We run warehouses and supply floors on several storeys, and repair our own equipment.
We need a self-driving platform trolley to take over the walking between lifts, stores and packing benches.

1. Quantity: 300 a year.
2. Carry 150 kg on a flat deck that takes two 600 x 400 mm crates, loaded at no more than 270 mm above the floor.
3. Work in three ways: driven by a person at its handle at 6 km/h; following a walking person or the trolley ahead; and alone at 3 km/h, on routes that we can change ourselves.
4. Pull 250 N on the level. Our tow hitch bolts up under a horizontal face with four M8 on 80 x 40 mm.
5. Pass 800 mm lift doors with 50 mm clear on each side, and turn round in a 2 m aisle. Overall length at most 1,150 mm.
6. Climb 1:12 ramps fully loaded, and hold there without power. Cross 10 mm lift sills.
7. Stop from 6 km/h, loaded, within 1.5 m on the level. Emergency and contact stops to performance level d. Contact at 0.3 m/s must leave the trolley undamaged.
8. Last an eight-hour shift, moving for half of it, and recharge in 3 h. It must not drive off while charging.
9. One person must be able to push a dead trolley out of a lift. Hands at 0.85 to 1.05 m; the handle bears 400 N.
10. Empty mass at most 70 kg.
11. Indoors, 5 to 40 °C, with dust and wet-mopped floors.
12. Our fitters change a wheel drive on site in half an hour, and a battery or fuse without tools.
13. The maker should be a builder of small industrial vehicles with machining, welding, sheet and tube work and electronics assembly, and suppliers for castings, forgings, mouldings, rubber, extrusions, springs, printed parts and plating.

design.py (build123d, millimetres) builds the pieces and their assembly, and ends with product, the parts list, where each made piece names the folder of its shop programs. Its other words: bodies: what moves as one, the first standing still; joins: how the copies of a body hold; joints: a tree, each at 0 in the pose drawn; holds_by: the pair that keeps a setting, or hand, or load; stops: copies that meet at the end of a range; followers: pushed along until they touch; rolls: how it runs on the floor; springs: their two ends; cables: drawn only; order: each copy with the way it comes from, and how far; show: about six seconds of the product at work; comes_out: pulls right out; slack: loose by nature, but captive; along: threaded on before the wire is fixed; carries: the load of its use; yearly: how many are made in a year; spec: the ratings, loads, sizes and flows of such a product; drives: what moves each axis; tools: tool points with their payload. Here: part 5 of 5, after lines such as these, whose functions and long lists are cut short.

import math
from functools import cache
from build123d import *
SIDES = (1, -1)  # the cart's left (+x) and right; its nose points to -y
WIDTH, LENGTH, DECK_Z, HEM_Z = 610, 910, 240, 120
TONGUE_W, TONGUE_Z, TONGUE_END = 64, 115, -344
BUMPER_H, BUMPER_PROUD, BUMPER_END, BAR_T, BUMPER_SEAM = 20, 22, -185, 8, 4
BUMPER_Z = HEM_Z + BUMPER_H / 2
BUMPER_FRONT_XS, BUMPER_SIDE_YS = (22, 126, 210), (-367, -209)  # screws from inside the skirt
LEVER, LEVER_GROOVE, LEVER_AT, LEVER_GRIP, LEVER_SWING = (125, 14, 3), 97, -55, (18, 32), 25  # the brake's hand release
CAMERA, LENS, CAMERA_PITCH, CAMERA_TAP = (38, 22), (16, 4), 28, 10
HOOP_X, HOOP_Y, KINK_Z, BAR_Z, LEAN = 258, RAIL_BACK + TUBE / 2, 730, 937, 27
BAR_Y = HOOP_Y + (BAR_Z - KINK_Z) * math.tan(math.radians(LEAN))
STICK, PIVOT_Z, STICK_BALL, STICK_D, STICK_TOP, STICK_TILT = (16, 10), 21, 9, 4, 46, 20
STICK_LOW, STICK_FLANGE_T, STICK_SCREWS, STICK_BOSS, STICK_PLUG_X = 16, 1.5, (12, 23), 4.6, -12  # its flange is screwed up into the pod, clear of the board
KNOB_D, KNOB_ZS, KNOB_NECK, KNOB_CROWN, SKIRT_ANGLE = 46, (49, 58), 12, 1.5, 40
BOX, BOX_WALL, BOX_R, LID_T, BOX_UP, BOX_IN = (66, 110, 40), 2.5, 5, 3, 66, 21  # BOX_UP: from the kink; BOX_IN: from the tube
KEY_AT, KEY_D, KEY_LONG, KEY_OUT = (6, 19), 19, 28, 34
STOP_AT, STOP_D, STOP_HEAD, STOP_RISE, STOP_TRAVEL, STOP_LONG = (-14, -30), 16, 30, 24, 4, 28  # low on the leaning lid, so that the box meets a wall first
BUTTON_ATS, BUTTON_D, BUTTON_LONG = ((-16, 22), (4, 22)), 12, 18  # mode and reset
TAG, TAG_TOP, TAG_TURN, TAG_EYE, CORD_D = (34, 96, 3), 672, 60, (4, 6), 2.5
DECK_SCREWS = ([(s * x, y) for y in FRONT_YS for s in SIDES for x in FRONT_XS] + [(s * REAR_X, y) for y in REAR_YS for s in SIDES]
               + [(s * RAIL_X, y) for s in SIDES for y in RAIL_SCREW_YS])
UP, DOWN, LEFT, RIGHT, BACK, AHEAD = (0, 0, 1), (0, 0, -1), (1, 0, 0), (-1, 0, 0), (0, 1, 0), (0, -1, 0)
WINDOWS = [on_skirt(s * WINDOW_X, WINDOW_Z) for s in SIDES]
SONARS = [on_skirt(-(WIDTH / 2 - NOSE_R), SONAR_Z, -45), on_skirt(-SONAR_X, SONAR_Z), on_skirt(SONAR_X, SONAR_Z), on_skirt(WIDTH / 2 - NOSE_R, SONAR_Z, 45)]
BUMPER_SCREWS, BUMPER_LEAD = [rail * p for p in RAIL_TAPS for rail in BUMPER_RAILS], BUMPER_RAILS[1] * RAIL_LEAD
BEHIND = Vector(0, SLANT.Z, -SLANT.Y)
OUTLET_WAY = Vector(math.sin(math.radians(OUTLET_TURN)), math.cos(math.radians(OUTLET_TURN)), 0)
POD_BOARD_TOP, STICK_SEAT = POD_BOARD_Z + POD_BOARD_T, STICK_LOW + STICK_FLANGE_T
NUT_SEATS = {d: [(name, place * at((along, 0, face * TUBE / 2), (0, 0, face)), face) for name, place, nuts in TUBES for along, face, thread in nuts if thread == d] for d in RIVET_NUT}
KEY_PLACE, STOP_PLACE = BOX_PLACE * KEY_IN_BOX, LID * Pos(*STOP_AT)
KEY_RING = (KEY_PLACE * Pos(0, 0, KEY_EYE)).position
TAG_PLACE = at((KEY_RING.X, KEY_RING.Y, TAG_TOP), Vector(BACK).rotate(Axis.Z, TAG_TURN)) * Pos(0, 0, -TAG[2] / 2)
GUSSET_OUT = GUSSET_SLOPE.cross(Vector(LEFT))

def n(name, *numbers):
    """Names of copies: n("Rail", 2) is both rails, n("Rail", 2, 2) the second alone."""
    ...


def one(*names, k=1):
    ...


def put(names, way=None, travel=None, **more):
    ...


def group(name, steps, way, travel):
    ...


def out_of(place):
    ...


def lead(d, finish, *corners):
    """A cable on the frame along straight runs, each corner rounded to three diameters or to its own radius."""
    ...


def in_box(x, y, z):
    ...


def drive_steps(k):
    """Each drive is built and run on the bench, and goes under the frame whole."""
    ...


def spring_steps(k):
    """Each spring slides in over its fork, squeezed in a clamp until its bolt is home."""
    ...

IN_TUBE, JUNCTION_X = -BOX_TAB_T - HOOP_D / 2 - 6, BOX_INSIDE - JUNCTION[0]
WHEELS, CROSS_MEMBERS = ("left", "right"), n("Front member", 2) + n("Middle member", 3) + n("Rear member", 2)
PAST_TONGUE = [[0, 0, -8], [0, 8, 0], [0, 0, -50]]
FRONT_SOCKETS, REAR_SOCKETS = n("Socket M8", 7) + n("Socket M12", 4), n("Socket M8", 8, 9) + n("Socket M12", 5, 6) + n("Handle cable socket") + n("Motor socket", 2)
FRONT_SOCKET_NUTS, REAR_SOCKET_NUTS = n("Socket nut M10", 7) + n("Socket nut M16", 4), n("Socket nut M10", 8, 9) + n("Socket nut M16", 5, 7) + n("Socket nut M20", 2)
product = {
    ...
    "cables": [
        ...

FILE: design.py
        lead(1.2, "grey", *[(x, BAR_Y, BAR_Z + z) for x, z in ((-STICK[0] / 2, PIVOT_Z + 1), (STICK_PLUG_X, PIVOT_Z + 1), (STICK_PLUG_X, POD_BOARD_TOP))]),  # the joystick's four-core ribbon
        *[lead(1.5, "red", in_box(JUNCTION_X, -8, z), in_box(KEY_AT[0], -8, z), in_box(KEY_AT[0], KEY_LONG - BOX[1] / 2, z)) for z in (KEY_AT[1] - 2, KEY_AT[1])],
        *[lead(1.5, "yellow", in_box(JUNCTION_X, y, z), in_box(p[0], y, z), in_box(p[0], p[1] + side * (d - 1.5) / 2, z))
          for p, d, y, zs, side in ((STOP_AT, STOP_D, -3, (17, 19, 21, 23), 1), (BUTTON_ATS[0], BUTTON_D, 3, (24, 26), -1), (BUTTON_ATS[1], BUTTON_D, 8, (24, 26), -1)) for z in zs],
        *[{"d": CORD_D, "finish": "red fabric", "through": [["frame", list(KEY_RING), list(DOWN)], *[["key tag", list((TAG_PLACE * Pos(0, y, TAG[2] / 2 + s * z)).position), list(way)] for y, z, way in
                                                                                                 ((0, 4, DOWN), (-TAG_EYE[1] + TAG_EYE[0] / 2, 0, -s * TAG_PLACE.z_axis.direction))]]} for s in SIDES],  # the loop that the tag hangs on
    ],
    "order": [
        put(["Rail-1"]), put(CROSS_MEMBERS, RIGHT, 40), put(["Rail-2"], RIGHT, 40), put(n("Rail cap", 2), AHEAD, 10), put(n("Rail cap", 3, 4), BACK, 10), put(n("Handle socket", 2), BACK, 40),
        put(one("Camera seat", "Hitch plate"), DOWN, 40),
        *group("nose", [put(["Nose plate-1"]), put(n("Clinch nut M3", 2), path=[[0, 0, 10], [0, 60, 0]]), put(n("Nose gusset", 4), BACK, 110)], AHEAD, 120),
        *[put(one("Bumper hanger", k=k + 1), (s, 0, 0), 30) for k, s in enumerate(SIDES)], put(n("Hanger gusset", 4), DOWN, 100),
        *[put([f"Rivet nut M{d}-{k + 1}" for d, seats in NUT_SEATS.items() for k, seat in enumerate(seats) if seat[2] == face], (0, 0, face), 25) for face in SIDES], put(n("Pan nut", 8), DOWN, 25),
        put(n("Standoff", 4), UP, 20),
        *group("castor beam", [put(["Castor beam-1"]), put(["Beam boss-1"], BACK, 100), put(n("Castor seat", 2), DOWN, 40), put(n("Beam fork", 2), DOWN, 30),
                               put(["Beam bush-1"], BACK, 20), put(["Beam bush-2"], AHEAD, 20), put(["Beam plug-1"], LEFT, 45), put(["Beam plug-2"], RIGHT, 45)], LEFT, 600),
        put(["Beam pin-1"], BACK, 150), *[put(n(ring), path=[[0, -10, 0], [TONGUE_W, 0, 0], [0, 0, -120]]) for ring in ("Pin shim", "Pin circlip")], *spring_steps(1), *spring_steps(2), put(n("Lead grommet", 2), UP, 20),
        put(n("Beacon camera", 2), path=[[0, 36, 0], [0, 0, -120]]), put(n("Sensor screw", 4), AHEAD, 20), put(["Floor camera-1"], path=[[0, 0, LENS[1] + 0.5], [80, 0, 0], [0, 0, -60]]),
        put(["Camera hood-1"], path=PAST_TONGUE), put(n("Laser scanner") + n("Lamp board", 2), DOWN, 40), put(n("Sensor screw", 5, 8) + n("Board screw", 4), DOWN, 40), put(["Hood pane-1"], path=PAST_TONGUE),
        *drive_steps(1), *drive_steps(2),
        *group("belly pan", [
            put(["Belly pan-1"]), put(n("Clinch nut M5", 6) + n("Tray mount", 4), UP, 120), put(n("Speaker") + n("Clinch nut M4", 9, 10), path=[[0, 0, 40], [-40, 0, 0], [0, 0, 70]]),
            put(n("Lock nut M4", 4) + n("Small grommet"), DOWN, 20), put(one("Main fuse", "Fuse cover"), DOWN, 50), put(n("Unit screw", 9, 10), DOWN, 25),
            *group("tray", [put(["Electronics tray-1"]), put(n("Clinch nut M4", 8) + n("Standoff", 5, 20), DOWN, 20), put(n("Gap pad", 2), UP, 20),
                            put(n("Driver board", 2) + one("Power board", "Controller board", "Vision computer", "Contactor", "Safety controller", "Braking resistor"), UP, 30),
                            put(one("Thermostat body", "Thermostat cap", "Thermostat bracket", "Thermostat tabs"), UP, 30),
                            put(n("Board screw", 5, 20) + n("Unit screw", 8) + n("Thermostat screw", 2), UP, 50)], UP, 110),
            put(n("Lock nut M4", 5, 8), UP, 90), put(FRONT_SOCKETS, AHEAD, 20), put(REAR_SOCKETS + ["Aerial-1"], BACK, 20),
            put(FRONT_SOCKET_NUTS, path=[[0, 20, 0], [20, 0, 0], [0, 0, 90]]), put(REAR_SOCKET_NUTS + ["Aerial nut-1"], path=[[0, -20, 0], [0, 0, 60]]),
            *group("cradle", [put(["Battery cradle-1"]), put(["Battery plug-1"], UP, 50), put(n("Unit screw", 11, 12), LEFT, 20)], DOWN, 30), put(n("Cradle screw", 6), DOWN, 70),
            put(["Pan gasket-1"], UP, 10)], DOWN, 220),
        put(n("Pan screw", 8), DOWN, 200), *[put(one("Castor plate", "Castor fork", "Castor wheel", "Castor tread", k=k), DOWN, 40) for k in (1, 2)], put(n("Castor bolt", 8), DOWN, 160),
        *[put(n("Lock nut M8", 8)[k::2], path=[[0, 0, 14], [0, 32 * s, 0], [0, 0, -190]]) for k, s in enumerate(SIDES)], put(["Deck sheet-1"], UP, 30),
        *group("shell", [put(["Deck shell-1"]), put(n("Window bezel", 2), out_of(WINDOWS[0]), 20), put(n("Window pane", 2), out_of(WINDOWS[0]), 20)], UP, 140),
        *[put(n(name, len(DECK_SCREWS)), UP, 30) for name in ("Deck sleeve", "Deck screw")], *[put(one("Ultrasonic sensor", k=k + 1), out_of(p), 35) for k, p in enumerate(SONARS)],
        *[put(one("Bumper sleeve", k=k + 1), out_of(p), 20) for k, p in enumerate(BUMPER_SCREWS)], put(n("Bumper rail", 2), AHEAD, 300),
        *[put(n("Bumper screw", 6)[k::2], path=[[0, 52, 0], [20 * s, 0, 0], [0, 0, -80]]) for k, s in enumerate(SIDES)], *[put(n("Bumper screw", 7, 10)[k::2], (-s, 0, 0), 25) for k, s in enumerate(SIDES)],
        put(["Bumper edge-1"], AHEAD, 300),
        *group("handle", [
            put(["Handle hoop-1"]), put(["Cross panel-1"], BACK, 40), put(["Beacon holder-1"], BACK, 30), put(["Box tab-1"], tuple(BEHIND), 30), put(n("Hoop core", 2), DOWN, 90),
            put(n("Deck collar", 2), DOWN, 115), put(["Tube grommet-1"], tuple(OUTLET_WAY), 15),
            put(["Switch box-1"], tuple(BEHIND), 30), put(n("Unit screw", 13, 14) + n("Junction block"), tuple(BEHIND), 50), put(one("Key switch", "Key"), out_of(KEY_PLACE), 32),
            put(["Key switch nut-1"], path=[list(KEY_PLACE.z_axis.direction * -30), list(BEHIND * 50)]),
            *group("lid", [put(["Box lid-1"]), put(one("Stop button body", "Stop button head"), tuple(BEHIND), 35), put(n("Push button", 2), tuple(BEHIND), 25),
                           put(n("Stop button nut") + n("Push button nut", 2), tuple(-BEHIND), 35)], tuple(BEHIND), 40), put(n("Case screw", 4), tuple(BEHIND), 20),
            *group("pod top", [put(["Pod top-1"]),
                               put(one("Joystick base", "Joystick lever"), DOWN, 55), put(n("Joystick screw", 4), DOWN, 30), put(["Handle board-1"], DOWN, 30),
                               put(n("Handle board screw", 2), DOWN, 30), put(n("Lamp lens", 2) + n("Joystick knob"), UP, 30)], UP, 30),
            put(["Pod bottom-1"], DOWN, 30), put(n("Pod screw", 4) + n("Lamp lens", 3, 4), DOWN, 35),
            put(["Inline plug-1"], tuple(OUTLET_WAY), 30), put(n("Cable tie", 2), in_place="tied"), put(n("Handgrip", 2), in_place="opened")], UP, 120),
        *[put(n("Handle bolt", 2 * k + 1, 2 * k + 2), (-s, 0, 0), 30) for k, s in enumerate(SIDES)],
        put(["Deck grommet-1"], UP, 15), put(n("Plug M8", 7) + n("Plug M12", 4), AHEAD, 12), put(n("Plug M8", 8, 9) + n("Plug M12", 5, 6) + n("Handle cable plug") + n("Motor plug", 2), BACK, 14),
        put(n("Edge clip", 4), tuple(GUSSET_OUT), 15), *[put(one("Push-mount tie", k=k + 1), path=[[0, -12, 0], [20 * s, 0, 0], [0, 0, -180]]) for k, s in enumerate(SIDES)],
        put(n("Push-mount tie", 3, 4), path=[[0, 0, -20], [40, 0, 0], [0, 0, -200]]),
        put(["Battery-1"], RIGHT, 440), put(["Battery screw-1"], AHEAD, 25), put(["Key tag-1"], BACK, 40),
        *group("beacon", [put(["Beacon case-1"]), put(["Beacon pane-1"], BACK, 10), *group("beacon board", [put(["Beacon board-1"]), put(one("Beacon switch", "Beacon slider"), BACK, 10)], AHEAD, 20),
                          put(["Beacon back-1"], AHEAD, 20), put(n("Case screw", 5, 6), AHEAD, 25)], UP, 90),
    ],
    "show": [
        {"move": {"joystick.tilt": STICK_TILT, "roll": 900}, "seconds": 2},
        {"move": {"joystick.tilt": -STICK_TILT, "left castor": 180, "right castor": -180, "roll": 800}, "seconds": 1},
        {"move": {"roll": 0}, "seconds": 1.8},
        {"move": {"joystick.tilt": 0, "stop button": STOP_TRAVEL}, "seconds": 0.6},
        {"move": {"key": -90, "left brake lever": -LEVER_SWING, "right brake lever": -LEVER_SWING}, "seconds": 0.6},
    ],
    "spec": {"size": [WIDTH + 2 * BUMPER_PROUD, None, BAR_Z + KNOB_ZS[1]], "grams": 55000, "volts": 25.6, "watts": 500, "run_hours": 8,
             "loads": [{"on": "Hitch plate-1", "newtons": 250, "way": list(BACK)}, {"on": "Handle hoop-1", "newtons": 400, "way": list(AHEAD), "at": [0, BAR_Y, BAR_Z]},
                       {"on": "Bumper rail-1", "newtons": 1400, "way": list(BACK), "at": [sum(BUMPER_FRONT_XS[:2]) / 2, -LENGTH / 2 - BAR_T, BUMPER_Z]},
                       {"on": "Bumper rail-1", "newtons": 700, "way": list(RIGHT), "at": [WIDTH / 2 + BAR_T, sum(BUMPER_SIDE_YS) / 2, BUMPER_Z]}]},
}
